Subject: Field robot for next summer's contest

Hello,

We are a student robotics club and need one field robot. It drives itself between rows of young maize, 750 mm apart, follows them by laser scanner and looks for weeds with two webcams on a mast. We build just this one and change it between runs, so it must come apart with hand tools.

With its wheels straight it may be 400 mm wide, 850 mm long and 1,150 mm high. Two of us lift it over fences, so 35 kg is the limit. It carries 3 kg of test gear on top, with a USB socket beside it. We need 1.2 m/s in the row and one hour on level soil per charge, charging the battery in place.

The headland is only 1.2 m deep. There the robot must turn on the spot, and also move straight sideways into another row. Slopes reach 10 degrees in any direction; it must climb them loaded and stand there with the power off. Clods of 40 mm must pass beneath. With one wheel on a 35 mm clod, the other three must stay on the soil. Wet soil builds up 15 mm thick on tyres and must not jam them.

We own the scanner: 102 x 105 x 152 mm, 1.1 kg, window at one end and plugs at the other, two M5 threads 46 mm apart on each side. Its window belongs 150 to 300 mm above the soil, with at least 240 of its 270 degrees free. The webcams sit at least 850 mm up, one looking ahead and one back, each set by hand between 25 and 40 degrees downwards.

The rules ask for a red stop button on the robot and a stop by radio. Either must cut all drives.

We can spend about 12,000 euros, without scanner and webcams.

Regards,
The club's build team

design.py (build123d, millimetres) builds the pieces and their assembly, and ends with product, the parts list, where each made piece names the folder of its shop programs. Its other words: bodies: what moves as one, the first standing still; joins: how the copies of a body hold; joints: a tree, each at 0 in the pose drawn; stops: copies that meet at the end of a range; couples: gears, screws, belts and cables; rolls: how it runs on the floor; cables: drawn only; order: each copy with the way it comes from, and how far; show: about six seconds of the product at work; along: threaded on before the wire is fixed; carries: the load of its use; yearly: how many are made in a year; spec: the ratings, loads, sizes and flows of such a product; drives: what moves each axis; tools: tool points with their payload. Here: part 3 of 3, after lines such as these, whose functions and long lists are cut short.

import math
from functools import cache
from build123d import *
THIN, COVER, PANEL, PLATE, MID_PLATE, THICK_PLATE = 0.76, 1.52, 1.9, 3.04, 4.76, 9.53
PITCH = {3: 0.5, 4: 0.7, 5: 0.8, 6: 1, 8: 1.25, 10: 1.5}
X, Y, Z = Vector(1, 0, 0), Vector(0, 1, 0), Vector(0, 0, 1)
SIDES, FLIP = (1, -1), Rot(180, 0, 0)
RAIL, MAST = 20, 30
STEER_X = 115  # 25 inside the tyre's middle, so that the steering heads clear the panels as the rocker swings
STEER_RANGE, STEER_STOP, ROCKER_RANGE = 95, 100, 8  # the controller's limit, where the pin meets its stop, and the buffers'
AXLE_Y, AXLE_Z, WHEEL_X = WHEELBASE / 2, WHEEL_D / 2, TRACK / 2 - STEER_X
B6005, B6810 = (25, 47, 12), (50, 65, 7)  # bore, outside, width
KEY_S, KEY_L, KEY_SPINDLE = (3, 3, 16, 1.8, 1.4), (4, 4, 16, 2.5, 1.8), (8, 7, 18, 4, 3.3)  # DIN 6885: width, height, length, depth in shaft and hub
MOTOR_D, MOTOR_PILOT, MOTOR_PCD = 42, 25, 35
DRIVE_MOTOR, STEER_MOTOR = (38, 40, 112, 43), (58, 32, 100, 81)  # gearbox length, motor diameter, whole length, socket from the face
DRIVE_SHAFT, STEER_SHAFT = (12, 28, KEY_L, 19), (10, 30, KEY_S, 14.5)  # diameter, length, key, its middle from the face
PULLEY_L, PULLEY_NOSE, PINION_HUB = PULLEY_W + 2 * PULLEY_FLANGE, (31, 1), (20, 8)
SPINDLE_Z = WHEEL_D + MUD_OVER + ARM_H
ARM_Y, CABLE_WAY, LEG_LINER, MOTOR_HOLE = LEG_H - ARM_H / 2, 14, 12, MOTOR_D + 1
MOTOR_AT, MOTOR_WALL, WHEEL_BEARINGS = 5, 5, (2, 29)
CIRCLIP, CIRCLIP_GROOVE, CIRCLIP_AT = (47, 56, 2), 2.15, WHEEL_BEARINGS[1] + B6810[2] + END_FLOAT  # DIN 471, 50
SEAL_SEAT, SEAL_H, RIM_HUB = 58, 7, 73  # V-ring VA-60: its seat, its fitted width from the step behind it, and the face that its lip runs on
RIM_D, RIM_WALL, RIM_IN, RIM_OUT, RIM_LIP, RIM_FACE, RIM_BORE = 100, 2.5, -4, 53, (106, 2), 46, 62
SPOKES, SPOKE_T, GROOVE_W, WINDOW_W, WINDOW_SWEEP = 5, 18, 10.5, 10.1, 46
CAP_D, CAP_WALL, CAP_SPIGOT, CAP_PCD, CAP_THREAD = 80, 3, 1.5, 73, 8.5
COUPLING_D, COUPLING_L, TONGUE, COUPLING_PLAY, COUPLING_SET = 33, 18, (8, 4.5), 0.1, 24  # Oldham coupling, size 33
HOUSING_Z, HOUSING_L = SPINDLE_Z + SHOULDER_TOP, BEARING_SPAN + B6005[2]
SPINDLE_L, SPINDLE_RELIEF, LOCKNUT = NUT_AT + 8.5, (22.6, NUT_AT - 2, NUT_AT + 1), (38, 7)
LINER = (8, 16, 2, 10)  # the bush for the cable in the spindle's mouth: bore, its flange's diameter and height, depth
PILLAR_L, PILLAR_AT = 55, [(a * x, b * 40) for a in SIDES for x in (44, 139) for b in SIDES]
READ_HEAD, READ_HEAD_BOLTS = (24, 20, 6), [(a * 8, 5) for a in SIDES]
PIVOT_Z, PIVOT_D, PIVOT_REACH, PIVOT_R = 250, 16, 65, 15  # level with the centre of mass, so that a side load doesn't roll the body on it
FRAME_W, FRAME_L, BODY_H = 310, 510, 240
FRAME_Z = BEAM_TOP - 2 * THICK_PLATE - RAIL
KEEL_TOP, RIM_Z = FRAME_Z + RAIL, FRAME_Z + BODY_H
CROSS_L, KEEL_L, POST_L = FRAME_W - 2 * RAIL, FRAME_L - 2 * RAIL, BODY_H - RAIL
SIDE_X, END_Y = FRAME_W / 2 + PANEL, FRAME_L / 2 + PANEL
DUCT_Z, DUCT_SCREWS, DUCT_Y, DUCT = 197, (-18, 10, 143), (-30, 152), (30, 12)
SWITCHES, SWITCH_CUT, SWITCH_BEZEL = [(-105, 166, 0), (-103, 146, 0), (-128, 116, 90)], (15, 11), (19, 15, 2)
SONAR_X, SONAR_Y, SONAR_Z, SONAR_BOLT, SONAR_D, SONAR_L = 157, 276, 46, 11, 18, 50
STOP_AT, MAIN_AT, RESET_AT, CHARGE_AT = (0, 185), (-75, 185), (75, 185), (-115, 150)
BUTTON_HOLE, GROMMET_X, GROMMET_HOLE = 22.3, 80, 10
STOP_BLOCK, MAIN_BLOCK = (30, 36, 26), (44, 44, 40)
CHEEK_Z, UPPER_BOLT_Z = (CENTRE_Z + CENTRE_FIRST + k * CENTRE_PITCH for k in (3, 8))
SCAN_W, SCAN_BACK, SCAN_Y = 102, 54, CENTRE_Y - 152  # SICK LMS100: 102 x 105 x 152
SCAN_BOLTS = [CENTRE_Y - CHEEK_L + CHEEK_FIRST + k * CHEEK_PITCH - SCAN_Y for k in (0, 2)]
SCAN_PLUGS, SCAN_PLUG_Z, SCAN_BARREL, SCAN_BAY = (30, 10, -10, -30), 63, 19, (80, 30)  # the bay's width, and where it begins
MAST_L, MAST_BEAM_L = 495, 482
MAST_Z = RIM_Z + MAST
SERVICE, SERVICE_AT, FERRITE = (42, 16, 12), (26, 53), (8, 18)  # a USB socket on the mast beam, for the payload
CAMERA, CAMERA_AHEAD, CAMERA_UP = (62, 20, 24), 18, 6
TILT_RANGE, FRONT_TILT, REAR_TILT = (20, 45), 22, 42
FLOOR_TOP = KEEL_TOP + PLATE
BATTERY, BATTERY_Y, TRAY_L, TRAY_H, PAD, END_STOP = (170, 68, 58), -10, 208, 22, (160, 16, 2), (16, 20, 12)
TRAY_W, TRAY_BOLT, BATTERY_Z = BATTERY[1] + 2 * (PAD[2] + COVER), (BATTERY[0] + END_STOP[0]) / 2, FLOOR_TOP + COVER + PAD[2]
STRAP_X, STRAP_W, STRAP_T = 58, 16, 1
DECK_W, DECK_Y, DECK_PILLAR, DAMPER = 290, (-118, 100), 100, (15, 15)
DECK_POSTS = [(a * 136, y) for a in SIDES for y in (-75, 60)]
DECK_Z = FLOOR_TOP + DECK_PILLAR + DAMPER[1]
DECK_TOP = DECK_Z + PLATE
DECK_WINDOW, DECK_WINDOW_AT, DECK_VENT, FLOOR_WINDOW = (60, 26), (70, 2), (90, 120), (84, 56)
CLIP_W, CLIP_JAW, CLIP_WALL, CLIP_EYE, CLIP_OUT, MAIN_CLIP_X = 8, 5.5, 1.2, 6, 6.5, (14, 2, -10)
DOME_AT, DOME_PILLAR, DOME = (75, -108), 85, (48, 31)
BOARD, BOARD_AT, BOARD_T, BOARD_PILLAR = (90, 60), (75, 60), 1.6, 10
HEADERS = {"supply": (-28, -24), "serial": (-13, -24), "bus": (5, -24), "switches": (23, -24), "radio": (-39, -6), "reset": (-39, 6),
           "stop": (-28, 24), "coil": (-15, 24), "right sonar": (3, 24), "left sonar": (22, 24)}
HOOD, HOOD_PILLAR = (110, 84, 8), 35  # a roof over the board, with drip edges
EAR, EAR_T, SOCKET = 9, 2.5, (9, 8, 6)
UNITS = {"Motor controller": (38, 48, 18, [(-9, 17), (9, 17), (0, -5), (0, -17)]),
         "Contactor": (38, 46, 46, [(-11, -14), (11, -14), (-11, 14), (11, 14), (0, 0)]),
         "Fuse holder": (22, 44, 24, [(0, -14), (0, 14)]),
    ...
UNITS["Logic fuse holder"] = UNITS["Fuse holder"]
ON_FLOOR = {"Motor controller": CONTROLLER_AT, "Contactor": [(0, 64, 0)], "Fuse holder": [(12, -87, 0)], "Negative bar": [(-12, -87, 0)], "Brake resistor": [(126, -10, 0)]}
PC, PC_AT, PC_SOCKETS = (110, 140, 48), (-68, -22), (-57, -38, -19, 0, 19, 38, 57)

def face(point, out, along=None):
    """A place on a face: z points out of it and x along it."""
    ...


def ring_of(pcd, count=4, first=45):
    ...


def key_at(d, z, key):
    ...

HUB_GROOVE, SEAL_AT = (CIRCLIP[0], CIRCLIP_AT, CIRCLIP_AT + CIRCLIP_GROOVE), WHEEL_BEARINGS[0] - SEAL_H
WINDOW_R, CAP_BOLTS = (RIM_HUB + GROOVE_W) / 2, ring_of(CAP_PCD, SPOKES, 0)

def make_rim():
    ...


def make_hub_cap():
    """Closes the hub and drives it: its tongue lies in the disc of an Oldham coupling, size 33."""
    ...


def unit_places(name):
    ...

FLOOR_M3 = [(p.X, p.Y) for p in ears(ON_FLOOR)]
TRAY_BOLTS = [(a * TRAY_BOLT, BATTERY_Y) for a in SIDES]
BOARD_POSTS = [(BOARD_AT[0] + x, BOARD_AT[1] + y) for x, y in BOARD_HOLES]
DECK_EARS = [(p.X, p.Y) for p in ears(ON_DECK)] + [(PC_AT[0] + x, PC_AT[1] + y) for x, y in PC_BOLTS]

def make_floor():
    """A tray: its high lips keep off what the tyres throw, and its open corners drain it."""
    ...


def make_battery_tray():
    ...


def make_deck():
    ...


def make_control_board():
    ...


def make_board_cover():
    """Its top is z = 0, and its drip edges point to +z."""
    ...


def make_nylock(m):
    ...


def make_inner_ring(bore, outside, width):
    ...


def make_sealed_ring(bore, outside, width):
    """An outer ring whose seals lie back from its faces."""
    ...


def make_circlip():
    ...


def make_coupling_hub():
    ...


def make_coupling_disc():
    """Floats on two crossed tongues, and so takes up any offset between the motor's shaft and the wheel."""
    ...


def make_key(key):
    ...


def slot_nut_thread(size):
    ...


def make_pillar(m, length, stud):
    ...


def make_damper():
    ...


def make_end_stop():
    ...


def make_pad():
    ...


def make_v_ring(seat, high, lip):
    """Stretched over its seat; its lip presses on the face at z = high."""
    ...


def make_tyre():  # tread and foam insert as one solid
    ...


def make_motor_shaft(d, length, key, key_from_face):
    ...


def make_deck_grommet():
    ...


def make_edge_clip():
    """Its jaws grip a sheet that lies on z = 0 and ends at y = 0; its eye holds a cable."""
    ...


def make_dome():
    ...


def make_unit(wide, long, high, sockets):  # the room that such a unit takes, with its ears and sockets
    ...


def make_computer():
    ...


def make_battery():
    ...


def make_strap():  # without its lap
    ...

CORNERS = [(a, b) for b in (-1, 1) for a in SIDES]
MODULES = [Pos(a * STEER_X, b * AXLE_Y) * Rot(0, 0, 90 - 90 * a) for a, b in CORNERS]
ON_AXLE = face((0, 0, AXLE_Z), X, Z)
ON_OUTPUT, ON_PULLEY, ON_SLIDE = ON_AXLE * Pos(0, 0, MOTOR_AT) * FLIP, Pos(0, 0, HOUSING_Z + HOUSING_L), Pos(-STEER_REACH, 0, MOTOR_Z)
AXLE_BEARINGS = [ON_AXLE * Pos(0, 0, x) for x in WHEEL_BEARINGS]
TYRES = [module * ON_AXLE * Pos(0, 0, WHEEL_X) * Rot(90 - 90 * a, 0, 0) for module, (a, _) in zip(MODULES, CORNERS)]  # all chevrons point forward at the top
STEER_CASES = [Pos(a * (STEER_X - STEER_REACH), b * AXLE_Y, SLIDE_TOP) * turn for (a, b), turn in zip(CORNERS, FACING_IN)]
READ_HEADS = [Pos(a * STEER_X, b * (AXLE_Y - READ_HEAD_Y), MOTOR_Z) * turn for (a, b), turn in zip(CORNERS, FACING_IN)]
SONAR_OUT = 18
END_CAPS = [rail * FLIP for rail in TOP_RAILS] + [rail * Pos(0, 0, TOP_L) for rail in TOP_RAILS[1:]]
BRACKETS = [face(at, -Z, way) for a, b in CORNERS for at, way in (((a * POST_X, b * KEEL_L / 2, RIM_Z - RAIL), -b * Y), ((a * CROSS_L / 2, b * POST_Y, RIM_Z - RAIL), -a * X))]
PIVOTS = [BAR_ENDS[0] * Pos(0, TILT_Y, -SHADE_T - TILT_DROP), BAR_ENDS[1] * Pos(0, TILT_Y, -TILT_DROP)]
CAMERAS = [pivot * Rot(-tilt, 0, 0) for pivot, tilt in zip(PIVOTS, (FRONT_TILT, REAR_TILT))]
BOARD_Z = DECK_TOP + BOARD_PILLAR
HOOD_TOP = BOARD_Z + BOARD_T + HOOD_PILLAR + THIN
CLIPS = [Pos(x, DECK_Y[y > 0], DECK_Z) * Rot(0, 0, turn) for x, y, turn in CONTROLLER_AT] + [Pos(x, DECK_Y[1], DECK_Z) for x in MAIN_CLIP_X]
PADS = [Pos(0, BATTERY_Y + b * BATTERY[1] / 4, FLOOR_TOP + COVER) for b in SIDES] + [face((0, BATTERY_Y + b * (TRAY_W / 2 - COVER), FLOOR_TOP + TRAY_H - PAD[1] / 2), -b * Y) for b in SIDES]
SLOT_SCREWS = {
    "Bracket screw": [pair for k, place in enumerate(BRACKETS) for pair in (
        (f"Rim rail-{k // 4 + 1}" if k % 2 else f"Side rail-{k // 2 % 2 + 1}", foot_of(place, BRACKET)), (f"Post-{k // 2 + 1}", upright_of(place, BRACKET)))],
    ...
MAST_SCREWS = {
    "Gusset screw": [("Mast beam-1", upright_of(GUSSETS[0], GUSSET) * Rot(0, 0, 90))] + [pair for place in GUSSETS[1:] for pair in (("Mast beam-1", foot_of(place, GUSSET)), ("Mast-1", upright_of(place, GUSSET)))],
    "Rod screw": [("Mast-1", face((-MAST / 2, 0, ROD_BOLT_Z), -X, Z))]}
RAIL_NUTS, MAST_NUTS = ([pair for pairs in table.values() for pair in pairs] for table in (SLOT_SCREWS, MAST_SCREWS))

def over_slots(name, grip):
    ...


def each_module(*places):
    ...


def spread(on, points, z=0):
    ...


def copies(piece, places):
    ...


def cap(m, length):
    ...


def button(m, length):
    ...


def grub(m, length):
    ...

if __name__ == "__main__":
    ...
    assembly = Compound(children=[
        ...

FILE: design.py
        *copies(make_motor_shaft(*DRIVE_SHAFT), each_module(ON_OUTPUT)),  # Drive motor shaft
        *copies(cap(4, 12), each_module(*spread(ON_AXLE, ring_of(MOTOR_PCD), MOTOR_AT + MOTOR_WALL))),  # Drive motor screw
        *copies(make_key(KEY_L), each_module(ON_OUTPUT * key_at(DRIVE_SHAFT[0], -DRIVE_SHAFT[3], KEY_L))),  # Large key
        *copies(make_coupling_hub(), each_module(ON_AXLE)),  # Coupling hub
        *copies(grub(4, 10), each_module(ON_AXLE * face((0, DRIVE_SHAFT[0] / 2 + 10, COUPLING_SET), Y))),  # Coupling screw
        *copies(make_coupling_disc(), each_module(ON_AXLE)),  # Coupling disc
        *copies(make_v_ring(SEAL_SEAT, SEAL_H, 6.5), each_module(ON_AXLE * Pos(0, 0, SEAL_AT))),  # Axle seal
        *copies(make_sealed_ring(*B6810), each_module(*AXLE_BEARINGS)),  # Axle bearing outer
        *copies(make_inner_ring(*B6810), each_module(*AXLE_BEARINGS)),  # Axle bearing inner
        *copies(make_circlip(), each_module(ON_AXLE * Pos(0, 0, CIRCLIP_AT))),  # Axle circlip
        *copies(make_rim(), each_module(ON_AXLE)),  # Rim
        *copies(make_tyre(), TYRES),  # Tyre
        *copies(make_hub_cap(), each_module(ON_AXLE)),  # Hub cap
        *copies(button(3, 10), each_module(*spread(ON_AXLE, CAP_BOLTS, RIM_FACE + CAP_WALL))),  # Hub screw

        Pos(0, 0, KEEL_TOP) * make_floor(),  # Floor-1
        *copies(button(5, 8), over_slots("Floor screw", PLATE)),  # Floor screw
        Pos(0, BATTERY_Y, FLOOR_TOP) * make_battery_tray(),  # Battery tray-1
        *copies(make_end_stop(), spread(Pos(), TRAY_BOLTS, FLOOR_TOP + COVER)),  # Tray stop
        *copies(make_nylock(4), [place * FLIP for place in spread(Pos(), TRAY_BOLTS, KEEL_TOP)]),  # Tray nut
        *copies(make_pad(), PADS),  # Tray pad
        Pos(0, BATTERY_Y, BATTERY_Z) * make_battery(),  # Battery-1
        *copies(make_strap(), [Pos(a * STRAP_X, BATTERY_Y, FLOOR_TOP) for a in SIDES]),  # Strap
        *copies(make_unit(*UNITS["Motor controller"]), unit_places("Motor controller")),  # Motor controller
        *copies(make_unit(*UNITS["Contactor"]), unit_places("Contactor")),  # Contactor
        *copies(make_unit(*UNITS["Fuse holder"]), unit_places("Fuse holder")),  # Fuse holder
        *copies(make_unit(*UNITS["Negative bar"]), unit_places("Negative bar")),  # Negative bar
        *copies(make_unit(*UNITS["Brake resistor"]), unit_places("Brake resistor")),  # Brake resistor
        *copies(button(3, 6), spread(Pos(), FLOOR_M3, FLOOR_TOP + EAR_T)),  # Floor unit screw
        *copies(make_pillar(5, DECK_PILLAR, 10), spread(Pos(), DECK_POSTS, FLOOR_TOP)),  # Deck pillar
        *copies(make_nylock(5), [place * FLIP for place in spread(Pos(), DECK_POSTS, KEEL_TOP) + spread(Pos(), [DOME_AT], DECK_Z)]),  # Pillar nut
        *copies(make_damper(), spread(Pos(), DECK_POSTS, FLOOR_TOP + DECK_PILLAR)),  # Deck damper
        Pos(0, 0, DECK_Z) * make_deck(),  # Deck-1
        *copies(button(5, 8), spread(Pos(), DECK_POSTS, DECK_TOP)),  # Deck screw
        Pos(*PC_AT, DECK_TOP) * make_computer(),  # Computer-1
        *copies(make_unit(*UNITS["Converter"]), unit_places("Converter")[:1]),  # Converter 12 V
        *copies(make_unit(*UNITS["Converter"]), unit_places("Converter")[1:]),  # Converter 5 V
        *copies(make_unit(*UNITS["Inertial unit"]), unit_places("Inertial unit")),  # Inertial unit
        *copies(make_unit(*UNITS["Radio receiver"]), unit_places("Radio receiver")),  # Radio receiver
        *copies(make_unit(*UNITS["Logic fuse holder"]), unit_places("Logic fuse holder")),  # Logic fuse holder
        Pos(*DECK_WINDOW_AT, DECK_Z) * make_deck_grommet(),  # Deck grommet-1
        *copies(make_edge_clip(), CLIPS),  # Edge clip
        *copies(button(3, 6), spread(Pos(), DECK_EARS, DECK_TOP + EAR_T)),  # Deck unit screw
        *copies(make_pillar(3, BOARD_PILLAR, 5), spread(Pos(), BOARD_POSTS, DECK_TOP)),  # Board pillar
        Pos(*BOARD_AT, BOARD_Z) * make_control_board(),  # Control board-1
        *copies(make_pillar(3, HOOD_PILLAR, 6), spread(Pos(), BOARD_POSTS, BOARD_Z + BOARD_T)),  # Cover pillar
        Pos(*BOARD_AT, HOOD_TOP) * FLIP * make_board_cover(),  # Board cover-1
        *copies(button(3, 6), spread(Pos(), BOARD_POSTS, HOOD_TOP)),  # Board screw
        Pos(*DOME_AT, DECK_TOP) * make_pillar(5, DOME_PILLAR, 10),  # Antenna pillar-1
        Pos(*DOME_AT, DECK_TOP + DOME_PILLAR) * make_dome(),  # Antenna-1
    ])


# ================================================================ product
YELLOW, ALUMINIUM, DARK, STEEL = "#f2d211 paint", "aluminium", "#2b2d30 anodised aluminium", "stainless steel"
PROFILE, SHEET, BAR = "aluminium 6063-T6", "aluminium 5052-H32", "aluminium 6061-T6"
WHEELS = ("front left", "front right", "rear left", "rear right")


def thread(male, d, start, end, pitch=None):
    return {"male": male, "d": d, "pitch": pitch or PITCH[d], "from": list(start), "to": list(end)}


def made(material, finish, *names):
    return {name: {"folder": name.lower().replace(" ", "_"), "material": material, "finish": finish} for name in names}


def bought(what, finish, material, grams, *threads, **more):
    return {"bought": what, "finish": finish, "material": material, "grams": grams, **({"threads": list(threads)} if threads else {}), **more}


def pillar(m, length, stud, grams, metal=ALUMINIUM):
    return bought(f"hexagon spacer M{m} x {length}, male-female", metal, metal, grams,
                  thread(True, m, (0, 0, 0), (0, 0, -stud)), thread(False, m, (0, 0, length), (0, 0, length - 2 * m - 1)))


def slot_nut(size, m, grams):
    top, bottom = slot_nut_thread(size)
    return bought(f"T-slot nut M{m} with spring ball for {size} x {size} profile", "zinc steel", "steel", grams, thread(False, m, (0, 0, top), (0, 0, bottom)))


def gear_motor(name, what, grams):
    return {name: bought(what, "#1c1c1e paint", "steel", grams - 30, *[thread(False, 4, (x, y, 0), (x, y, 9)) for x, y in ring_of(MOTOR_PCD)]),
            f"{name} shaft": bought(what, "steel", "steel", 30)}


def panel_switch(head, contacts, what, finish, back="contact block"):
    return {head: bought(what, finish, "PA6", 25, thread(True, 22, (0, 0, 0), (0, 0, -PANEL - 10), 1.5)),
            contacts: bought(f"{back} for {what}", "black plastic", "PA6", 35, thread(False, 22, (0, 0, -PANEL), (0, 0, -PANEL - 10), 1.5))}

STANDARD = {
    "ISO4762 M5x25": ["Keel screw", "Post screw", "Cheek bolt", "Top screw", "Beam screw"], "ISO4762 M5x20": ["Plate bolt", "Block screw", "Hanger screw", "Leg screw"],
    "ISO4762 M5x8": ["Steering stop"], "ISO4762 M4x30": ["Axle screw"], "ISO4762 M4x16": ["Housing screw"], "ISO4762 M4x12": ["Drive motor screw", "Slide screw"],
    "ISO7380 M8x20": ["Core screw"], "ISO7380 M6x25": ["Rod screw"], "ISO7380 M6x12": ["Gusset screw"], "ISO7380 M5x12": ["Pillar screw"],
    "ISO7380 M5x10": ["Scanner screw", "Foot screw", "Sonar screw"], "ISO7380 M5x8": ["Bracket screw", "Floor screw", "Deck screw", "Panel screw"],
    "ISO7380 M4x22": ["Tilt screw"], "ISO7380 M4x16": ["Mount screw"], "ISO7380 M3x10": ["Encoder screw", "Hub screw"], "ISO7380 M3x8": ["Cover screw", "Duct screw"],
    "ISO7380 M3x6": ["Floor unit screw", "Deck unit screw", "Board screw"], "ISO10642 M4x12": ["Flange screw", "Steering motor screw"],
    "ISO4026 M6x8": ["Pin screw"], "ISO4026 M4x10": ["Coupling screw"], "ISO4026 M4x5": ["Pinion screw"],
    "ISO7040 M5": ["Plate nut", "Pillar nut"], "ISO10511 M4": ["Mount nut", "Tilt nut", "Tray nut"], "ISO10511 M3": ["Duct nut"],
    "ISO7089 M5": ["Panel washer"], "ISO7089 M4": ["Slide washer"], "ISO2338 5x16": ["Stop pin"]}
STEER_BEARING = "sealed ball bearing 6005-2RS, 25 x 47 x 12"
WHEEL_BEARING = "sealed ball bearing 6810-2RS, 50 x 65 x 7"
LIDAR = "laser scanner SICK LMS100, 270 deg, 50 Hz, 12 V 10 W (10.8 to 30 V)"
ROCKER_SWITCH = "snap-in rocker switch 24 V 6 A"

pieces = {
    **made(PROFILE, ALUMINIUM, "Cross rail", "Keel rail", "Post", "Side rail", "Rim rail", "Mast beam", "Mast", "Top rail"),
    **made(SHEET, YELLOW, "Side panel", "Front panel", "Rear panel"),
    **made(SHEET, ALUMINIUM, "Centre plate", "Cheek", "Sonar bracket", "Cable duct", "Camera bar", "Battery tray", "Board cover"),
    **made(SHEET, DARK, "Floor", "Deck", "Leg cover", "Motor slide"),
    **made(SHEET, "#77734f paint", "Sun shade"),
    **made(BAR, DARK, "Front beam", "Rocker", "Beam spacer", "Motor plate", "Pivot block", "Rocker hanger", "Steering housing", "Leg arm", "Leg", "Axle housing", "Rim", "Hub cap"),
    **made(BAR, ALUMINIUM, "Steering spacer"),
    **made("aluminium 7075-T6", DARK, "Spindle"),
    **made("stainless steel 303", STEEL, "Pivot pin"),
    **made("acetal (POM)", "black plastic", "Rocker bush"),
    **made("PA12", "black plastic", "Camera mount"),
    **made("beech", "#c98a4b varnish", "Rod"),
    **made("FR4", "#1d5c34 plastic", "Control board"),
    **{name: {"bought": what, "finish": STEEL} for what, names in STANDARD.items() for name in names},
    "Rail nut": slot_nut(RAIL, 5, 2.5),
    "Mast nut": slot_nut(MAST, 6, 7),
    "Corner bracket": bought("die-cast corner bracket 28 x 28 for 20 x 20 profile", ALUMINIUM, "aluminium", 10),
    "Gusset": bought("die-cast gusset 28 x 28", ALUMINIUM, "aluminium", 20),
    "End gusset": bought("die-cast gusset 28 x 28 for a profile's end", ALUMINIUM, "aluminium", 19),
    "End cap": bought("end cap for 30 x 30 profile", "#a9adb2 plastic", "PA6", 3),
    "Plate spacer": bought("spacer 5.3 x 12 x 6", ALUMINIUM, "aluminium", 1.5),
    "Motor pillar": pillar(5, PILLAR_L, 8, 8.5),
    "Deck pillar": pillar(5, DECK_PILLAR, 10, 15),
    "Antenna pillar": pillar(5, DOME_PILLAR, 10, 36, "steel"),
    "Board pillar": pillar(3, BOARD_PILLAR, 5, 1),
    "Cover pillar": pillar(3, HOOD_PILLAR, 6, 2.5),
    "Deck damper": bought("rubber-metal mount 15 x 15, M5 male-female", "black rubber", "rubber", 8,
                          thread(True, 5, (0, 0, 0), (0, 0, -8)), thread(False, 5, (0, 0, DAMPER[1]), (0, 0, DAMPER[1] - 7))),
    "Rocker buffer": bought("polyurethane buffer 16 x 4.5, 90 Shore A, with M5 stud", "black rubber", "TPU", 4, thread(True, 5, (0, 0, 0), (0, 0, -5.5))),
    "Tray stop": bought("rubber buffer 16 x 20 with M4 stud", "black rubber", "rubber", 7, thread(True, 4, (0, 0, 0), (0, 0, -END_STOP[2]))),
    "Tray pad": bought("self-adhesive rubber strip 160 x 16 x 2", "black rubber", "rubber EPDM", 6),
    "Locknut": bought("bearing locknut KM5, M25 x 1.5, self-locking", "steel", "steel", 28, thread(False, 25, (0, 0, 0), (0, 0, LOCKNUT[1]), 1.5)),
    "Steering bearing outer": bought(STEER_BEARING, "steel", "steel", 55),
    "Steering bearing inner": bought(STEER_BEARING, "steel", "steel", 25),
    "V-ring": bought("V-ring seal VA-30 NBR", "black rubber", "rubber NBR", 3),  # fitted with grease; it keeps mud off the lower bearing's seal
    "Axle seal": bought("V-ring seal VA-60 NBR", "black rubber", "rubber NBR", 6),
    "Axle bearing outer": bought(WHEEL_BEARING, "steel", "steel", 32),
    "Axle bearing inner": bought(WHEEL_BEARING, "steel", "steel", 20),
    "Axle circlip": bought("circlip DIN 471 50 x 2", STEEL, "stainless steel", 10, flexible=True),
    "Small key": bought("parallel key DIN 6885 A 3 x 3 x 16", "steel", "steel", 1.1),
    "Large key": bought("parallel key DIN 6885 A 4 x 4 x 16", "steel", "steel", 1.9),
    "Spindle key": bought("parallel key DIN 6885 A 8 x 7 x 18", "steel", "steel", 7),
    "Coupling hub": bought("hub of an Oldham coupling 33, 9 N m, bore 12 with keyway", ALUMINIUM, "aluminium", 37,
                           thread(False, 4, (0, COUPLING_D / 2, COUPLING_SET), (0, DRIVE_SHAFT[0] / 2, COUPLING_SET))),
    "Coupling disc": bought("torque disc of an Oldham coupling 33, 9 N m", "black plastic", "acetal (POM)", 10),
    "Steering pulley": bought("timing pulley HTD 5M-15, 40 teeth, one flange, hub 40 g6, bore 25 H7 with keyway 8", ALUMINIUM, "aluminium", 130),
    "Steering pinion": bought("timing pulley HTD 5M-15, 16 teeth, one flange, bore 10 H7 with keyway 3", "steel", "steel", 58,
                              thread(False, 4, (0, PINION_HUB[0] / 2, -PINION_HUB[1] / 2), (0, STEER_SHAFT[0] / 2, -PINION_HUB[1] / 2))),
    "Steering belt": bought("timing belt HTD 275-5M-15", "black rubber", "rubber", 16),
    "Tyre": bought("lugged tyre 160 x 60 with foam insert", "black rubber", "rubber", 280),
    **gear_motor("Drive motor", "brushless gear motor 24 V 50 W 3000 rpm, IP65, planetary 16:1, Hall sensors, 500-line encoder and spring-applied brake 0.1 N m", 660),
    **gear_motor("Steering motor", "brushless gear motor 24 V 20 W 2700 rpm, planetary 71:1, 360 N radial load, Hall sensors", 490),
    "Encoder ring": bought("magnetic code ring 40 x 50 x 5, read radially, for a 12-bit absolute encoder", "blackened steel", "steel", 22),
    "Encoder head": bought("12-bit absolute encoder read head 5 V, potted", "black plastic", "PA6", 6),
    "Scanner housing": bought(LIDAR, "#5db4ee paint", "aluminium", 760, *[thread(False, 5, (a * SCAN_W / 2, y, 0), (a * (SCAN_W / 2 - 9), y, 0)) for a in SIDES for y in SCAN_BOLTS]),
    "Scanner cap": bought(LIDAR, "#17171a paint", "aluminium", 190),
    "Scanner hood": bought(LIDAR, "#101014 plastic", "PC", 130),
    "Scanner display": bought(LIDAR, "#e6e4dc plastic", "PC", 5),
    "Scanner plug": bought(LIDAR, "black plastic", "PA6", 15),
    "Scanner cap screw": bought(LIDAR, STEEL, "stainless steel", 0.5),
    "Slot plug": bought("snap-in cover for slot 8, 14 long", "black plastic", "PP", 0.2),
    "Service socket": bought("socket of a USB extension lead, with ferrite and adhesive pad", "#55534e plastic", "PVC", 14),
    "Camera": bought("USB webcam 5 V 1 W with hinge lug", "black plastic", "ABS", 60),
    "Lower tie": bought("cable tie 2.5 x 200", "#8b8d90 plastic", "PA6", 0.5, flexible=True),
    "Upper tie": bought("cable tie 2.5 x 180", "#8b8d90 plastic", "PA6", 0.5, flexible=True),
    "Switch body": bought(ROCKER_SWITCH, "#f2d211 plastic", "PA6", 3),
    "Switch rocker": bought(ROCKER_SWITCH, "black plastic", "PA6", 1),
    **panel_switch("Stop button", "Stop contacts", "latching mushroom stop button 22 mm, 24 V 3 A", "#c0281e plastic"),
    **panel_switch("Main switch", "Main contacts", "rotary cam switch 22 mm, 48 V 32 A", "black plastic"),
    **panel_switch("Reset button", "Reset contacts", "push button 22 mm, 24 V 3 A", "#27408b plastic"),
    **panel_switch("Charging socket", "Charging terminals", "charging socket 22 mm with cap, 2-pole, 48 V 30 A", "black plastic", "terminal block"),
    "Sonar": bought("ultrasonic distance sensor M18, 12 V 0.5 W", "#e8e8e8 plastic", "PBT", 25, thread(True, SONAR_D, (0, 0, -1.5), (0, 0, 4 - SONAR_L), 1)),
    "Sonar nut": bought("sensor nut M18 x 1", "chrome", "brass", 7, thread(False, SONAR_D, (0, 0, 0), (0, 0, 4), 1)),
    "Grommet": bought("rubber grommet 5 x 10", "black rubber", "rubber", 0.5),
    "Cable bush": bought("press-in cable bush 8 x 12", "black plastic", "PA6", 1),
    "Leg bush": bought("press-in cable bush 12 x 14", "black plastic", "PA6", 0.2),
    "Edge clip": bought("push-on edge clip for a cable of 5 to 6, sheet 3", "black plastic", "PA6", 1),
    "Deck grommet": bought("oblong rubber grommet 60 x 26", "black rubber", "rubber", 3),
    "Battery": bought("lithium polymer battery 6S 22.2 V 10 Ah with protection and balancing board and thermistor", "#23262e plastic", "PVC", 1400),
    "Strap": bought("hook-and-loop battery strap 16 x 400", "black fabric", "PA6", 11, flexible=True),
    "Motor controller": bought("brushless motor controller 24 V, 5 A, 15 A peak, CAN with switched terminator, enable input, brake output", "black plastic", "aluminium", 55),
    "Contactor": bought("changeover contactor 48 V 60 A, coil 12 V 3 W", "black plastic", "PA6", 150),
    "Fuse holder": bought("fuse holder with 30 A fuse", "#c0281e plastic", "PA6", 35),
    "Logic fuse holder": bought("fuse holder with 5 A fuse", "#c0281e plastic", "PA6", 35),
    "Brake resistor": bought("aluminium-housed brake resistor 22 ohm 50 W", "brass", "aluminium", 35),
    "Negative bar": bought("insulated distribution bar, 6 terminals, 48 V 60 A", "black plastic", "PA6", 45),
    "Computer": bought("fanless computer 12 V 20 W, Ethernet and USB", "#1c1c1e paint", "aluminium", 750),
    "Converter 12 V": bought("DC-DC converter 24 V to 12 V 5 A", "#1c1c1e paint", "aluminium", 80),
    "Converter 5 V": bought("DC-DC converter 24 V to 5 V 3 A", "#1c1c1e paint", "aluminium", 70),
    "Inertial unit": bought("inertial unit with compass 5 V", "#d9731a plastic", "ABS", 20),
    "Radio receiver": bought("radio receiver 2.4 GHz 5 V with a stop relay that is closed only while it hears the run signal, sold with a matched hand-held transmitter with stop button", "#27408b plastic", "ABS", 18),
    "Antenna": bought("dome antenna 2.4 GHz with M5 stud", "#101014 plastic", "ASA", 40, thread(True, 5, (0, 0, 0), (0, 0, -8))),
}

# Copies of a piece in one wheel module
EACH = {"Housing screw": 4, "Steering stop": 2, "Steering bearing outer": 2, "Steering bearing inner": 2, "Flange screw": 4, "Encoder screw": 2, "Steering motor screw": 4, "Slide screw": 4,
        "Slide washer": 4, "Drive motor screw": 4, "Leg screw": 4, "Axle screw": 4, "Cover screw": 4, "Axle bearing outer": 2, "Axle bearing inner": 2, "Hub screw": SPOKES}


def nth(name, first, last=None):
    return [f"{name}-{k}" for k in range(first, (last or first) + 1)]


def of(k, *items):
    """The copies in module k: all of a piece, or (piece, which, ...)."""
    picks = [(item, *range(EACH.get(item, 1))) if isinstance(item, str) else item for item in items]
    return [f"{name}-{k * EACH.get(name, 1) + i + 1}" for name, *which in picks for i in which]


def bearing(k, name, i):
    return of(k, (f"{name} outer", i), (f"{name} inner", i))


def xyz(v):
    return [round(c, 3) + 0 for c in (v.position if isinstance(v, Location) else Vector(v))]


def way(place, direction=Z):
    return (place * Pos(direction)).position - place.position


def put(names, come_from=None, travel=30):
    names = [names] if isinstance(names, str) else names
    return {"put": names, "from": xyz(come_from), "travel": travel} if come_from else {"put": names}


def group(name, inner, come_from=None, travel=30):
    return [{"group": name, "steps": inner}, put(f"@{name}", come_from, travel)]


FIXED_TO_BEAM = ("Steering housing", "Housing screw", "Steering stop", "Steering bearing outer", "Encoder head", "Encoder screw", "Steering motor",
                 "Steering motor screw", "Motor slide", "Slide washer", "Slide screw", "Steering belt")
bodies = {"frame": ["Cross rail-1"],
          "rocker": ["Rocker-1", "Motor plate-2", *nth("Rocker hanger", 1, 2), *nth("Rocker bush", 1, 2), *nth("Hanger screw", 1, 4), *nth("Motor pillar", 9, 16),
                     *nth("Pillar screw", 9, 16), *of(2, *FIXED_TO_BEAM), *of(3, *FIXED_TO_BEAM)],
          "front camera": ["Camera-1"], "rear camera": ["Camera-2"]}
joints = [{"name": "rocker", "type": "hinge", "on": "frame", "moves": "rocker", "at": [0, AXLE_Y, PIVOT_Z], "axis": [0, 1, 0], "range": [-ROCKER_RANGE, ROCKER_RANGE],
           "holds_by": "load"}]  # ruts and clods move it
joints += [{"name": f"{end} camera tilt", "type": "hinge", "on": "frame", "moves": f"{end} camera", "at": xyz(PIVOTS[k]), "axis": xyz(way(PIVOTS[k], -X)),
            "range": [limit - tilt for limit in TILT_RANGE], "holds_by": [f"Camera-{k + 1}", f"Camera mount-{k + 1}"]}
           for k, (end, tilt) in enumerate((("front", FRONT_TILT), ("rear", REAR_TILT)))]
stops = [{"joint": "rocker", "at": -a * ROCKER_RANGE, "between": ["Rocker-1", f"Rocker buffer-{2 - k}"]} for k, a in enumerate(SIDES)]
stops += [{"joint": f"{end} camera tilt", "at": limit - tilt, "between": [f"Camera-{k + 1}", f"Camera mount-{k + 1}"]}
          for k, (end, tilt) in enumerate((("front", FRONT_TILT), ("rear", REAR_TILT))) for limit in TILT_RANGE]
joins = [*[[f"Rocker bush-{k}", f"Rocker hanger-{k}", "press"] for k in (1, 2)],
         *[[f"End cap-{k + 1}", f"Top rail-{rail}", "press"] for k, rail in enumerate((1, 2, 3, 2, 3))],  # their pegs are ribbed
         ["Slot plug-1", "Mast beam-1", "snap"], ["Slot plug-2", "Top rail-1", "snap"], ["Service socket-1", "Mast beam-1", "glue"],
         *[[f"Switch body-{k}", "Front panel-1", "snap"] for k in (1, 2, 3)],
         *[[f"{tie} tie-1", piece, "tie"] for tie in ("Lower", "Upper") for piece in ("Mast-1", "Rod-1")],
         *[[clip, "Deck-1", "clamp"] for clip in nth("Edge clip", 1, len(CLIPS))],
         *[[pad, "Battery tray-1", "glue"] for pad in nth("Tray pad", 1, len(PADS))]]
couples, drives = [], []

for k, (name, (a, b), module) in enumerate(zip(WHEELS, CORNERS, MODULES)):
    carrier = "rocker" if b > 0 else "frame"
    bodies[f"{name} leg"] = of(k, "Leg", "Leg arm", "Spindle", "Flange screw", "V-ring", "Steering bearing inner", "Steering spacer", "Steering pulley", "Encoder ring", "Locknut", "Cable bush", "Spindle key", "Leg screw",
                               "Stop pin", "Leg bush", "Leg cover", "Cover screw", "Axle housing", "Axle screw", "Axle bearing inner", "Axle seal", "Axle circlip", "Drive motor", "Drive motor screw")
    bodies[f"{name} wheel"] = of(k, "Rim", "Tyre", "Axle bearing outer", "Hub cap", "Hub screw", "Coupling disc", "Coupling hub", "Coupling screw", "Large key", "Drive motor shaft")
    bodies[f"{name} pinion"] = of(k, "Steering motor shaft", "Steering pinion", "Pinion screw", "Small key")
    joints += [
        {"name": f"{name} steering", "type": "hinge", "on": carrier, "moves": f"{name} leg", "at": xyz(module * Pos(0, 0, HOUSING_Z + HOUSING_L / 2)), "axis": [0, 0, 1], "range": [-STEER_RANGE, STEER_RANGE]},
        {"name": f"{name} wheel", "type": "hinge", "on": f"{name} leg", "moves": f"{name} wheel", "at": xyz(module * ON_AXLE * Pos(0, 0, WHEEL_X)), "axis": [1, 0, 0]},
        {"name": f"{name} pinion", "type": "hinge", "on": carrier, "moves": f"{name} pinion", "at": xyz(STEER_CASES[k]), "axis": [0, 0, 1]}]
    couples += [{"follows": f"{name} pinion", "drive": f"{name} steering", "between": of(k, "Steering pinion", "Steering pulley"), "belt": of(k, "Steering belt")[0]}]
    # Steering: 0.071 N m x 71 x 0.7 x 2.5 gives 8.8; the wheel's peak pull takes 1.6 of it. Wheel: 0.159 N m x 16 x 0.8 gives 2, and 1.57 m/s at 24 V.
    # The four brakes give 4 x 0.1 x 16 / 0.08 = 80 N, which holds robot and payload on 15 degrees.
    # Against tipping, the controller keeps to 0.15 g in bends (0.8 m/s in a bend of 0.44 m), and to 1 m/s and 2 N m a wheel while it crabs.
    drives += [
        {"joint": f"{name} steering", "by": of(k, "Steering motor", "Steering motor shaft"), "rated": 5, "peak": 8, "speed": 90, "brake": False},
        {"joint": f"{name} wheel", "by": of(k, "Drive motor", "Drive motor shaft"), "rated": 2, "peak": 5, "speed": 1125, "brake": True}]
    # Of each bearing one ring is pressed and the other slides, so no fitting force goes through the balls
    joins += [[*of(k, *pair), kind] for *pair, kind in (
        (("Steering bearing inner", 0), "Spindle", "press"), (("Steering bearing outer", 1), "Steering housing", "press"),
        (("Axle bearing outer", 0), "Rim", "press"), (("Axle bearing outer", 1), "Rim", "press"), ("Stop pin", "Leg", "press"), ("Axle seal", "Axle housing", "press"),
        ("V-ring", "Spindle", "press"), ("Cable bush", "Spindle", "press"), ("Leg bush", "Leg", "press"), ("Axle circlip", "Axle housing", "snap"), ("Tyre", "Rim", "glue"), ("Encoder ring", "Steering pulley", "glue"))]


# ---------------------------------------------------------------- order of assembly
# Screws without a nylon-insert nut get medium threadlocker, and the spindles' locknuts 20 N m.
def rail_with_nuts(rail, along, length, come_from=None, travel=40):
    """The slot nuts slide in from the profile's end before it is fitted."""
    nuts = [f"{name}-{k + 1}" for name, table in (("Rail nut", RAIL_NUTS), ("Mast nut", MAST_NUTS)) for k, (owner, _) in enumerate(table) if owner == rail]
    return group(rail.lower(), [put(rail), put(nuts, along, length + 10)], come_from, travel)


def leg_steps(k):
    """A leg with its drive and spindle. The motor's cable is threaded through arm and spindle before the cover goes on."""
    out, across = way(MODULES[k], X), way(MODULES[k] * ON_AXLE, Y)
    return [
        put(of(k, "Leg")), put(of(k, "Stop pin"), Z, 15), put(of(k, "Axle housing"), out, 15), put(of(k, "Axle screw"), -out, 40),
        *group(f"drive {k + 1}", [put(of(k, "Drive motor", "Drive motor shaft")), put(of(k, "Large key"), Z, 10)], -out, 90), put(of(k, "Drive motor screw"), out, 50),
        put(of(k, "Coupling hub"), out, 35), put(of(k, "Coupling screw"), across, 25), put(of(k, "Axle seal"), out, 55),
        put(of(k, "Leg bush"), out, 10), put(of(k, "Leg arm"), out, 15), put(of(k, "Leg screw"), -out, 35),
        put(of(k, "Spindle"), Z, 10), put(of(k, "Cable bush"), Z, 15), put(of(k, "Flange screw"), Z, 110), put(of(k, "V-ring"), Z, 100), put(bearing(k, "Steering bearing", 0), Z, 95), put(of(k, "Steering spacer"), Z, 85),
        put(of(k, "Leg cover"), -out, 10), put(of(k, "Cover screw"), -out, 15)]


def wheel_steps(k):
    out = way(MODULES[k], X)
    return [*group(f"wheel {k + 1}", [put(of(k, "Rim")), put(bearing(k, "Axle bearing", 0), -out, 20), put(bearing(k, "Axle bearing", 1), out, 30), put(of(k, "Tyre"), out, 70)], out, 70),
            put(of(k, "Axle circlip"), out, 20), put(of(k, "Coupling disc"), out, 25), put(of(k, "Hub cap"), out, 20), put(of(k, "Hub screw"), out, 20)]


def axle_steps(n, beam):
    """A cross beam with its steering housings; and what follows once it is on the frame: the legs from below, the motor plate, belts and steering motors from above."""
    inner, legs, motors = [put(beam)], [], []
    if beam == "Rocker-1":
        for k, b in enumerate((-1, 1)):
            inner += group(f"hanger {k + 1}", [put(f"Rocker hanger-{k + 1}"), put(f"Rocker bush-{k + 1}", b * Y, 25)], Z)
        inner.append(put(nth("Hanger screw", 1, 4), -Z))
    for k in (2 * n, 2 * n + 1):
        out = way(MODULES[k], X)
        inner += [*group(f"housing {k + 1}", [put(of(k, "Steering housing")), put(bearing(k, "Steering bearing", 1), Z, 20)], Z),
                  put(of(k, "Housing screw"), Z, 50), put(of(k, "Steering stop"), -Z, 15)]
        legs += [*group(f"leg {k + 1}", leg_steps(k), -Z, 110),
                 put(of(k, "Spindle key"), out, 25), put(of(k, "Steering pulley"), Z, 55), put(of(k, "Encoder ring"), Z, 40), put(of(k, "Locknut"), Z, 40)]
        motors += [put(of(k, "Steering belt"), Z, 60),
                   *group(f"steering {k + 1}", [put(of(k, "Steering motor", "Steering motor shaft")), put(of(k, "Motor slide"), -Z, 40), put(of(k, "Steering motor screw"), -Z, 40),
                                                put(of(k, "Small key"), out, 10), put(of(k, "Steering pinion"), -Z), put(of(k, "Pinion screw"), way(MODULES[k], Y), 35)], Z, 50),
                   put(of(k, "Slide washer"), Z, 110), put(of(k, "Slide screw"), Z, 110), put(of(k, "Encoder head"), Z), put(of(k, "Encoder screw"), Z)]
    plate = [put(nth("Motor pillar", 8 * n + 1, 8 * n + 8), Z, 90), put(f"Motor plate-{n + 1}", Z, 60), put(nth("Pillar screw", 8 * n + 1, 8 * n + 8), Z)]
    return inner, legs + plate + motors


def slot_screws(name, *which):
    return [put(f"{name}-{k}", way({**SLOT_SCREWS, **MAST_SCREWS}[name][k - 1][1]), 60) for k in which]


front_axle, front_modules = axle_steps(0, "Front beam-1")
rear_axle, rear_modules = axle_steps(1, "Rocker-1")
order = [
    *rail_with_nuts("Cross rail-1", X, CROSS_L),
    *[step for k in (1, 2) for step in rail_with_nuts(f"Keel rail-{k}", Y, KEEL_L, Y)], put(nth("Keel screw", 1, 2), -Y, 35),
    *rail_with_nuts("Cross rail-2", X, CROSS_L, Y), put(nth("Keel screw", 3, 4), Y, 35),
    put(nth("Beam spacer", 1, 2), Z), put(nth("Rocker buffer", 1, 2), Z), put(nth("Pivot block", 1, 2), Z),
    *group("front axle", front_axle, Z, 60), put(nth("Beam screw", 1, 4), Z, 40),
    # The pin lines up the pivot blocks before they are screwed down
    *group("rear axle", rear_axle, Z, 80), put("Pivot pin-1", Y, 160), put(nth("Block screw", 1, 4), Z, 60), put(nth("Pin screw", 1, 2), Z, 20),
    *front_modules, *rear_modules,
    *group("floor", [put("Floor-1"), *[put(nth(name, 1, len(places)), Z) for name, places in ON_FLOOR.items()], put(nth("Floor unit screw", 1, len(FLOOR_M3)), Z, 60),
                     put("Battery tray-1", Z), put(nth("Tray stop", 1, 2), Z), put(nth("Tray nut", 1, 2), -Z), put(nth("Tray pad", 1, len(PADS)), Z),
                     put(nth("Deck pillar", 1, 4), Z), put(nth("Pillar nut", 1, 4), -Z), put(nth("Deck damper", 1, 4), Z)], Z, 220), put(nth("Floor screw", 1, 4), Z, 70),
    *group("deck", [put("Deck-1"), put("Deck grommet-1", Z, 10), *[put(f"Edge clip-{k + 1}", way(clip, Y), 10) for k, clip in enumerate(CLIPS)],
                    put(["Logic fuse holder-1", "Computer-1", "Converter 12 V-1", "Converter 5 V-1", "Inertial unit-1", "Radio receiver-1"], Z), put(nth("Deck unit screw", 1, len(DECK_EARS)), Z, 60),
                    put(nth("Board pillar", 1, 4), Z), put("Control board-1", Z), put(nth("Cover pillar", 1, 4), Z), put("Board cover-1", Z), put(nth("Board screw", 1, 4), Z),
                    put("Antenna pillar-1", Z), put("Pillar nut-5", -Z), put("Antenna-1", Z)], Z, 100),
    put(nth("Deck screw", 1, 4), Z),
    *[step for k, (a, _) in enumerate(CORNERS) for step in (*rail_with_nuts(f"Post-{k + 1}", Z, POST_L, a * X), put(f"Post screw-{k + 1}", a * X, 35))],
    *[step for k in (1, 2) for step in rail_with_nuts(f"Side rail-{k}", Y, FRAME_L, Z)],
    *[step for k in (1, 2) for step in rail_with_nuts(f"Rim rail-{k}", X, CROSS_L, Z)],
    *[step for k, place in enumerate(BRACKETS) for step in (put(f"Corner bracket-{k + 1}", way(place, X + Z).normalized(), 10), *slot_screws("Bracket screw", 2 * k + 1, 2 * k + 2))],
    *[step for k in range(4) for step in wheel_steps(k)],
    # The battery is charged in place. It goes in behind the right side panel, which carries nothing; its plug faces that way, and no cable crosses its path
    {"put": ["Battery-1"], "path": [[0, 0, END_STOP[1]], [-260, 0, 0]]}, {"put": nth("Strap", 1, 2), "in_place": "threaded"},

    *group("front", [put("Front panel-1"), *[put([f"Switch body-{k}", f"Switch rocker-{k}"], -Y, 20) for k in (1, 2, 3)]], -Y), put(nth("Panel washer", 9, 14), -Y, 15), put(nth("Panel screw", 9, 14), -Y, 15),
    put(nth("Plate spacer", 1, 4), -Y), put("Centre plate-1", -Y), put(nth("Plate bolt", 1, 2), -Y), put(nth("Cheek", 1, 2), -Y), put(nth("Cheek bolt", 1, 2), -Y),
    {"put": nth("Plate nut", 3, 4), "path": [[0, 14, 0], [0, 0, 120], [0, 12, 0], [0, 0, 80]]}, put(nth("Plate nut", 1, 2), Y, 40),
    *group("rear", [put("Rear panel-1"), put(["Stop button-1", "Main switch-1", "Reset button-1", "Charging socket-1"], Y),
                    put(["Stop contacts-1", "Main contacts-1", "Reset contacts-1", "Charging terminals-1"], -Y), put(nth("Grommet", 1, 2), Y, 10)], Y, 40),
    put(nth("Panel washer", 15, 18), Y, 15), put(nth("Panel screw", 15, 18), Y, 15), put(nth("Sonar bracket", 1, 2), Y), put(nth("Panel washer", 19, 22), Y, 45), put(nth("Sonar screw", 1, 4), Y, 45),
    *[step for k, a in enumerate(SIDES) for step in (put(f"Sonar-{k + 1}", a * X, 45), put(f"Sonar nut-{2 * k + 1}", -a * X, 40), put(f"Sonar nut-{2 * k + 2}", a * X))],
    *group("left side", [put("Side panel-1"), put("Cable duct-1", -X), put(nth("Duct screw", 1, 3), X, 10), put(nth("Duct nut", 1, 3), -X)], X), put("Side panel-2", -X),
    *[put(nth(name, 4 * k + 1, 4 * k + 4), a * X, 15) for k, a in enumerate(SIDES) for name in ("Panel washer", "Panel screw")],
    put([f"Scanner {part}-1" for part in ("housing", "cap", "hood", "display", "plug")] + nth("Scanner cap screw", 1, 4), -Y, 120), put(nth("Scanner screw", 1, 2), X, 15), put(nth("Scanner screw", 3, 4), -X, 15),

    *rail_with_nuts("Mast beam-1", -Y, MAST_BEAM_L, Z), put("Gusset-1", Z), *slot_screws("Gusset screw", 1), put("End gusset-1", Z), put("Core screw-1", Y),
    *[step for k, caps in enumerate(((0,), (1, 3), (2, 4))) for step in group(f"top rail {k + 1}", [put(f"Top rail-{k + 1}"), *[put(f"End cap-{c + 1}", way(END_CAPS[c]), 15) for c in caps]], Z)],
    put(nth("Top screw", 1, 6), Z, 40), put("End gusset-2", Z), put("Core screw-2", Y, 22), put(nth("Foot screw", 1, 3), Z),
    *rail_with_nuts("Mast-1", -Z, MAST_L, Z), put(nth("Gusset", 2, 3), Z), *slot_screws("Gusset screw", 2, 3, 4, 5),
    put(nth("Slot plug", 1, 2), X, 10), put("Service socket-1", Z, 10), put("Rod-1", -X), put("Rod screw-1", -X, 35), {"put": ["Lower tie-1", "Upper tie-1"], "in_place": "tied"},
    *group("camera head", [put("Camera bar-1"), put("Sun shade-1", -Z), put(nth("Camera mount", 1, 2), -Z), put(nth("Mount screw", 1, 4), Z), put(nth("Mount nut", 1, 4), -Z),
                           *[step for k in (0, 1) for step in (put(f"Camera-{k + 1}", way(CAMERAS[k] * Rot(sum(TILT_RANGE) / 2, 0, 0), Y), 25),
                                                               put(f"Tilt screw-{k + 1}", way(PIVOTS[k], -X), 40), put(f"Tilt nut-{k + 1}", way(PIVOTS[k], X), 40))]], Z, 80),
    put("Core screw-3", Z, 70)]


# ---------------------------------------------------------------- cables
# Battery, 22.2 V, 6 mm2: plus > 30 A fuse > main switch > contactor's input stud; minus > negative bar, to which everything returns.
#   The charging socket lies between the fuse and the bar (4 mm2), so the pack is charged in place with the robot switched off.
# Drive rail, 22.2 V, 13 A rated, 30 A peak: contactor and bar > (4 mm2) > two chains of four motor controllers (2 x 2.5 mm2, a CAN pair and the
#   enable wire). The bus comes from the board in its middle, and the controllers at its two ends terminate it. Each controller feeds one motor by a
#   hybrid cable (phases, Hall sensors; on a wheel also encoder and brake); the steering ones also read their absolute encoder.
#   The wheels' brakes are held off by their controllers, and close when the enable wire or the rail drops.
#   The contactor's back contact then drains the rail through the brake resistor.
# Logic, 22.2 V: the contactor's input stud > (4 mm2, which the 30 A fuse protects) > 5 A fuse > both converters; they return to the bar.
# 12 V, 5 A: converter > computer, > scanner (the white lead; the turquoise one takes its data to the computer), and > control board, which has a 1 A fuse
#   at its inlet and a 0.2 A one for the ultrasonic sensors. Both cameras, the inertial unit, the board and the mast's socket each have a USB port of the computer.
# 5 V, 3 A: converter > radio receiver.
# Stop chain, 12 V, 0.3 A: board > stop button > the radio's stop relay > a relay that holds itself once the reset button is pressed > contactor's coil and
#   enable wire > two transistors in series, one held on by the processor and one by a watchdog. Any break drops the relay until the next reset.
# The three front switches are mode inputs of the control board.
# Each lead at the control board has a plug of its own series or pin count; only the two ultrasonic sensors, whose pins are alike, share one.
# A wheel motor's cable runs up the leg and through the hollow spindle, and twists in the free loop above it. Every motor's lead is held at the
#   deck's edge, and those of the rear axle have slack beyond it for the rocker.
def lead(d, *through, finish="black rubber"):
    """through: (x, y, z), with a body before it if that isn't the frame, and a direction after it where the cable must hold one."""
    points = [(p[0] if isinstance(p[0], str) else "frame", *[Vector(v) for v in p if not isinstance(v, str)]) if not isinstance(p[0], (int, float)) else ("frame", Vector(p)) for p in through]
    spots = [p[1] for p in points]
    runs = [(b - a).normalized() for a, b in zip(spots, spots[1:])]
    return {"d": d, "finish": finish, "through": [[body, xyz(spot), xyz((held[0] if held else a + b).normalized())]
                                                  for (body, spot, *held), a, b in zip(points, [runs[0], *runs], [*runs, runs[-1]])]}


def socket(name, k, which):
    *_, high, sockets = UNITS[name]
    return (unit_places(name)[k] * Pos(*sockets[which], high + SOCKET[2])).position


def arch(d, start, end, *over, rise=0, finish="black rubber"):
    """From one upright socket to another."""
    if not over:
        run = Vector(end.X - start.X, end.Y - start.Y)
        over = [(Vector((start.X + end.X) / 2, (start.Y + end.Y) / 2, max(start.Z, end.Z) + (rise or run.length / 2)), run)]
    return lead(d, (start, Z), *over, (end, -Z), finish=finish)


def pc_socket(k):
    return Vector(PC_AT[0] + PC[0] / 2 + 6, PC_AT[1] + PC_SOCKETS[k], DECK_TOP + 32)


def in_duct(start, end):
    return [((FRAME_W / 2 - DUCT[1] / 2 - 1, y, FRAME_Z + DUCT_Z + DUCT[0] / 4), Vector(0, end - start, 0)) for y in (start, end)]


def eye(k):
    return (CLIPS[k] * Pos(0, CLIP_OUT, PLATE / 2)).position


def terminal(at, size, side, up=0):
    """On the +x or -x side of a block behind the rear panel."""
    return Vector(at[0] + side * size[0] / 2, END_Y - PANEL - 0.7 * size[2], FRAME_Z + at[1] + up)


def header(name):
    return Vector(BOARD_AT[0] + HEADERS[name][0], BOARD_AT[1] + HEADERS[name][1], BOARD_Z + BOARD_T)


def under_hood(name, out):
    """Where a header's lead has bent over to pass under the board's cover."""
    return header(name) + out.normalized() * 18 + Z * 20, out


def pole(b):
    return Vector(-BATTERY[0] / 2 - 5, BATTERY_Y + b * 5, BATTERY_Z + 46)


def feed(k, a):
    """The plus or minus terminal of the first controller of a chain."""
    return socket("Motor controller", k, 3) + X * 2.5 * a


RED, GREY = "#b3261e rubber", "#8b8d90 rubber"
BEND, LANE = 20.5, 304  # radius of a wheel motor's cable; the height at which leads cross the battery, clear of its way out
cables = []
for k, (name, (a, b), module) in enumerate(zip(WHEELS, CORNERS, MODULES)):
    carrier, rise, arm = "rocker" if b > 0 else "frame", MOTOR_AT - DRIVE_MOTOR[3], AXLE_Z + ARM_Y
    in_leg = [(f"{name} leg", (module * Pos(x, 0, z)).position, way(module, towards)) for x, z, towards in (
        (0, SPINDLE_Z + SPINDLE_L + LINER[2], -Z), (0, arm + BEND, -Z), (-BEND, arm, -X), (-2 * BEND, arm - BEND, -Z), (rise, AXLE_Z + DRIVE_MOTOR[1] / 2 + 6, -Z))]
    held, top = eye(2 * k), in_leg[0][1]
    cables.append(lead(6, (socket("Motor controller", 2 * k, 0), Z), (held - Z * 20, Z), (held, Z), (((held.X + top.X) / 2, (held.Y + top.Y) / 2, 380), b * Y), *in_leg))
    held, plug = eye(2 * k + 1), (STEER_CASES[k] * Pos(0, STEER_MOTOR[1] / 2 + 6, STEER_MOTOR[3])).position
    loop = [((plug.X - a * 6, held.Y + 20, plug.Z + 3), Vector(0, 1, 0.3))] * (b > 0)
    cables.append(lead(5, (socket("Motor controller", 2 * k + 1, 0), Z), (held - Z * 20, Z), (held, Z), *loop, (carrier, plug, b * Y)))
    start, head = socket("Motor controller", 2 * k + 1, 1), (READ_HEADS[k] * Pos(0, READ_HEAD[1] / 2, READ_HEAD[2] / 2)).position
    cables.append(lead(3, (start, Z), (((start.X + head.X) / 2, b * 112, 318 if b > 0 else 288), Vector(a, 0, 0.2)), (carrier, head, b * Y), finish=GREY))
for row in (0, 4):  # each row's chain runs from its left end to its right
    chain = [row + k for k in (0, 1, 3, 2)]
    cables += [arch(8, socket("Motor controller", p, 2 + n % 2), socket("Motor controller", q, 2 + n % 2), rise=82 * (n % 2), finish=RED) for n, (p, q) in enumerate(zip(chain, chain[1:]))]
cables += [
    # battery, main switch and charging socket
    arch(6, pole(1), socket("Fuse holder", 0, 1), ((-50, -32, 296), Vector(1, -0.6, 0)), finish=RED),
    arch(6, pole(-1), socket("Negative bar", 0, 5), ((-66, -42, 292), Vector(1, -0.9, 0))),
    lead(6, (socket("Fuse holder", 0, 0), Z), ((14, -45, LANE), Y), ((14, 76, LANE), Y), (eye(8), Z), ((8, 135, 358), Vector(-0.3, 1, 0.1)), ((-8, 200, 362), Vector(-0.3, 1, 0.1)),
         (terminal(MAIN_AT, MAIN_BLOCK, 1, -9), -X), finish=RED),
    lead(6, (terminal(MAIN_AT, MAIN_BLOCK, 1, 9), X), ((-8, 195, 382), Vector(0.2, -1, -0.2)), ((-2, 135, 370), Vector(0.1, -1, -0.3)), (eye(9), -Z), (socket("Contactor", 0, 2), -Z), finish=RED),
    lead(5, (terminal(CHARGE_AT, STOP_BLOCK, 1, -2), X), ((-46, 238, 334), X), ((-30, 236, 350), Z), ((-46, 233, 366), -X), (terminal(MAIN_AT, MAIN_BLOCK, 1, -9) + Y * 6, -X), finish=RED),
    lead(5, (terminal(CHARGE_AT, STOP_BLOCK, 1, -12), X), ((-35, 232, 328), Vector(1, -0.3, 0)), ((-4, 185, 338), Vector(0, -1, 0.3)), ((-9, 128, 352), -Y), (eye(10), -Z),
         ((-22, 80, LANE), Vector(-0.2, -1, 0)), ((-20, -45, LANE), -Y), (socket("Negative bar", 0, 3), -Z)),
    # drive rail
    arch(5, socket("Contactor", 0, 3), feed(4, -1), ((55, 66, 290), Vector(1, -0.3, 0)), finish=RED),
    arch(5, socket("Contactor", 0, 1), feed(0, -1), ((36, 22, LANE - 5), Vector(0.7, -1, 0)), ((84, -40, LANE - 5), Vector(0.7, -1, 0)), finish=RED),
    arch(5, socket("Negative bar", 0, 2), feed(0, 1), ((55, -92, 282), Vector(1, 0.1, 0))),
    arch(5, socket("Negative bar", 0, 4), feed(4, 1), ((10, -40, LANE + 7), Vector(0.8, 1, 0)), ((84, 24, LANE + 2), Vector(1, 0.8, -0.1))),
    arch(4, socket("Contactor", 0, 0), socket("Brake resistor", 0, 1), ((20, 36, 284), Vector(1, -0.2, 0)), ((98, 30, 280), Vector(1, -0.3, -0.2)), finish=RED),
    arch(4, socket("Brake resistor", 0, 0), socket("Negative bar", 0, 0), ((98, -54, 272), Vector(-1, -0.5, 0.1)), ((30, -104, 274), -X)),
    # logic supply
    arch(5, socket("Contactor", 0, 2) - X * 3, socket("Logic fuse holder", 0, 1), ((30, 36, LANE + 7), Vector(0.8, -0.6, 0)), ((86, 6, DECK_Z), Z), ((110, 3, 384), X), finish=RED),
    arch(5, socket("Negative bar", 0, 1), socket("Converter", 1, 0) - X * 3, ((30, -45, LANE + 12), Vector(0.8, 1, 0)), ((78, -2, DECK_Z + 4), Z), ((82, -20, 378), -Y)),
    arch(4, socket("Logic fuse holder", 0, 0), socket("Converter", 1, 0) + X * 3, finish=RED),
    arch(4, socket("Converter", 0, 0), socket("Converter", 1, 0), finish=RED),
    lead(4, (socket("Converter", 0, 2), Z), ((18, -77, 374), -X), (pc_socket(0), -X), finish=RED),
    arch(3, socket("Converter", 0, 1), header("supply"), ((52, -12, 374), Y), (under_hood("supply", -Y)[0], Y), finish=RED),
    arch(3, socket("Converter", 1, 1), socket("Radio receiver", 0, 0), ((128, -42, 392), X), *in_duct(-15, 65), ((120, 88, 402), -X), ((5, 84, 392), -X), finish=RED),
    # signals
    lead(3, (socket("Radio receiver", 0, 2), Z), ((-52, 50, 392), Vector(0, -1, 0.1)), ((-45, -55, 394), Vector(0.4, -1, 0)), ((30, -103, 398), X), ((DOME_AT[0] - 12, DOME_AT[1], DECK_TOP + DOME_PILLAR), Z)),
    lead(3, (socket("Inertial unit", 0, 0), Z), ((-95, 66, 372), Vector(1, -0.3, 0)), ((-8, 62, 374), X), ((10, 48, 369), Vector(0, -1, -0.3)), (pc_socket(6), -X), finish=GREY),
    lead(3, (header("serial"), Z), under_hood("serial", -Y), ((35, 0, 364), -X), (pc_socket(4), -X), finish=GREY),
    lead(4, ((SERVICE_AT[0] + SERVICE[0] / 2 + 1.5 * FERRITE[1], SERVICE_AT[1], MAST_Z + SERVICE[2] / 2), X), ((108, 40, 432), -Z), ((60, 16, 398), Vector(-1, -0.2, -0.3)), ((18, 14, 374), Vector(-1, 0, -0.8)),
         (pc_socket(5), -X), finish=GREY),
    *[arch(4, header("bus") + X * dx, socket("Motor controller", k, 3), (under_hood("bus", -Y)[0] + X * dx, Vector(-0.4, -1, 0)), ((x, 0, DECK_Z + 8), -Z), ((25, y, 316), -X), ((-70, 1.6 * y, LANE + 4), Vector(-1, y / 40, -0.3)),
           finish="#2a52be rubber") for k, dx, x, y in ((2, -2, 58, -22), (6, 2, 67, 14))],
    *[lead(3, (header(name), Z), under_hood(name, Y), ((a * 12 + 8, 150, 352), Vector(-0.3, 1, -0.2)), ((a * 10, 200, 328), Vector(0, 1, -0.4)), ((a * 42, 238, 305), Vector(a, 0.2, -0.6)), ((a * GROMMET_X, 239, 262), -Z),
           ((a * GROMMET_X, END_Y - 4, FRAME_Z + SONAR_Z), Y), ((a * GROMMET_X, END_Y + 3, FRAME_Z + SONAR_Z), Y), ((a * (SONAR_X + SONAR_OUT - SONAR_L), SONAR_Y, FRAME_Z + SONAR_Z), a * X))
      for a, name in ((1, "left sonar"), (-1, "right sonar"))],
    *[lead(2, (header("switches"), Z), under_hood("switches", -Y), ((60, -20, 392), Vector(-1, -1, 0.1)), ((5, -110, 388), Vector(-0.2, -1, 0)), ((-8, -195, 370), Vector(-0.2, -1, -0.2)),
           ((-60, -220, FRAME_Z + z + 8), -X), ((x, 13 - END_Y, FRAME_Z + z), -Y), finish=GREY) for x, z, _ in SWITCHES],
    # stop chain
    lead(3, (header("stop"), Z), under_hood("stop", Y), ((12, 150, 376), Vector(-0.2, 1, 0)), ((STOP_AT[0], END_Y - PANEL - STOP_BLOCK[2], FRAME_Z + STOP_AT[1]), Y), finish=RED),
    arch(3, header("radio"), socket("Radio receiver", 0, 1), under_hood("radio", -X), ((-16, 74, 368), Vector(-1, 0.6, 0)), finish=GREY),
    lead(3, (header("reset"), Z), under_hood("reset", -X), ((4, 92, 374), Vector(0, 1, 0.5)), ((8, 180, 390), Vector(0.1, 1, 0)), (terminal(RESET_AT, STOP_BLOCK, -1), X), finish=GREY),
    arch(3, header("coil"), socket("Contactor", 0, 4), under_hood("coil", Y), ((38, 114, DECK_Z), -Z), ((24, 88, 298), Vector(-1, -1, -0.3))),

    # scanner: network and supply
    lead(7, ((SCAN_PLUGS[0], SCAN_Y + SCAN_BACK + 44, CHEEK_Z + SCAN_PLUG_Z), Y), (50, -290, 335), (62, -274, 362), (75, -272, 402), (82, -263, 432), (88, -238, 445), (94, -205, 446), (107, -168, 430), (110, -125, 402),
         ((80, -86, 388), Vector(-1, 0.9, -0.2)), ((25, -60, 372), Vector(-1, 0.3, -0.6)), (pc_socket(1), -X), finish="#12a3ad rubber"),
    lead(6, ((SCAN_PLUGS[3], SCAN_Y + SCAN_BACK + 14, CHEEK_Z + SCAN_PLUG_Z), Y), (-12, -325, 320), (25, -306, 316), (60, -293, 317), (80, -279, 334), (92, -268, 376), (100, -268, 414), (103, -258, 435), (108, -235, 441),
         (114, -205, 435), (120, -165, 424), ((104, -105, 400), Vector(-0.5, 1, -0.3)), (socket("Converter", 0, 3), -Z), finish="#f0f0ec plastic"),
    # cameras: the rear one's spare length hangs over the left side
    lead(3, ("front camera", (CAMERAS[0] * Pos(-16, CAMERA_AHEAD - CAMERA[1] / 2, CAMERA_UP)).position, way(CAMERAS[0], -Y)), (18, -135, 950), (18, -100, 960), (16, -71, 943), (11, -87, 875), (0, -63, 827), (-14, -25, 790),
         (-39, -8, 745), (-41, 8, 690), (-25, 30, 640), (0, 27, 560), (20, 28, 480), (40, 22, 425), (30, -28, 384), (pc_socket(2), -X)),
    lead(3, ("rear camera", (CAMERAS[1] * Pos(16, CAMERA_AHEAD - CAMERA[1] / 2, CAMERA_UP)).position, way(CAMERAS[1], -Y)), (14, 140, 952), (8, 105, 947), (0, 66, 931), (0, 34, 877), (12, 22, 715), (19, 20, 665),
         (22, 41, 618), (24, 46, 559), (25, 36, 492), (36, 28, 442), (100, 14, 435), (148, 10, 435), (168, 32, 422), (163, 53, 396), (162, 56, 356), (162, 150, 289), (162, 214, 301), (162, 243, 362),
         (163, 225, 428), (150, 205, 462), (110, 170, 452), (70, 110, 420), (32, -4, 388), (pc_socket(3), -X))]

SPIN = math.degrees(math.atan2(AXLE_Y, STEER_X))  # every axle points at the robot's middle


def steer(*angles):
    return {f"{name} steering": round(angle, 1) for name, angle in zip(WHEELS, angles)}


product = {
    "name": "Row-crop field robot with camera mast",
    "yearly": 1,
    "pieces": pieces,
    "bodies": bodies,
    "joins": joins,
    "joints": joints,
    "stops": stops,
    "couples": couples,
    "drives": drives,
    "rolls": {"along": [0, -1, 0], "wheels": [[f"{name} wheel", f"Tyre-{k + 1}"] for k, name in enumerate(WHEELS)]},
    "tools": [{"on": "Mast beam-1", "at": [0, 120, MAST_Z], "payload_kg": 3}],
    "carries": [{"on": ["Mast beam-1"], "newtons": 30}],
    "cables": cables,
    "order": order,
    "show": [
        {"move": {"roll": 500}, "seconds": 1.5},
        {"move": {**steer(25, 20, -25, -20), "front camera tilt": 20, "rear camera tilt": -20}, "seconds": 0.7},
        {"move": steer(*[a * b * SPIN for a, b in CORNERS]), "seconds": 1},
        {"move": steer(90, 90, 90, 90), "seconds": 1.6},
        {"move": {**steer(0, 0, 0, 0), "front camera tilt": 0, "rear camera tilt": 0}, "seconds": 1},
        {"move": {"roll": 0}, "seconds": 1.2}],
    "spec": {"grams": 25000,
             "volts": 22.2, "watts": 330, "run_hours": 1},  # watts with every motor at its rating; on level soil it draws about half
}
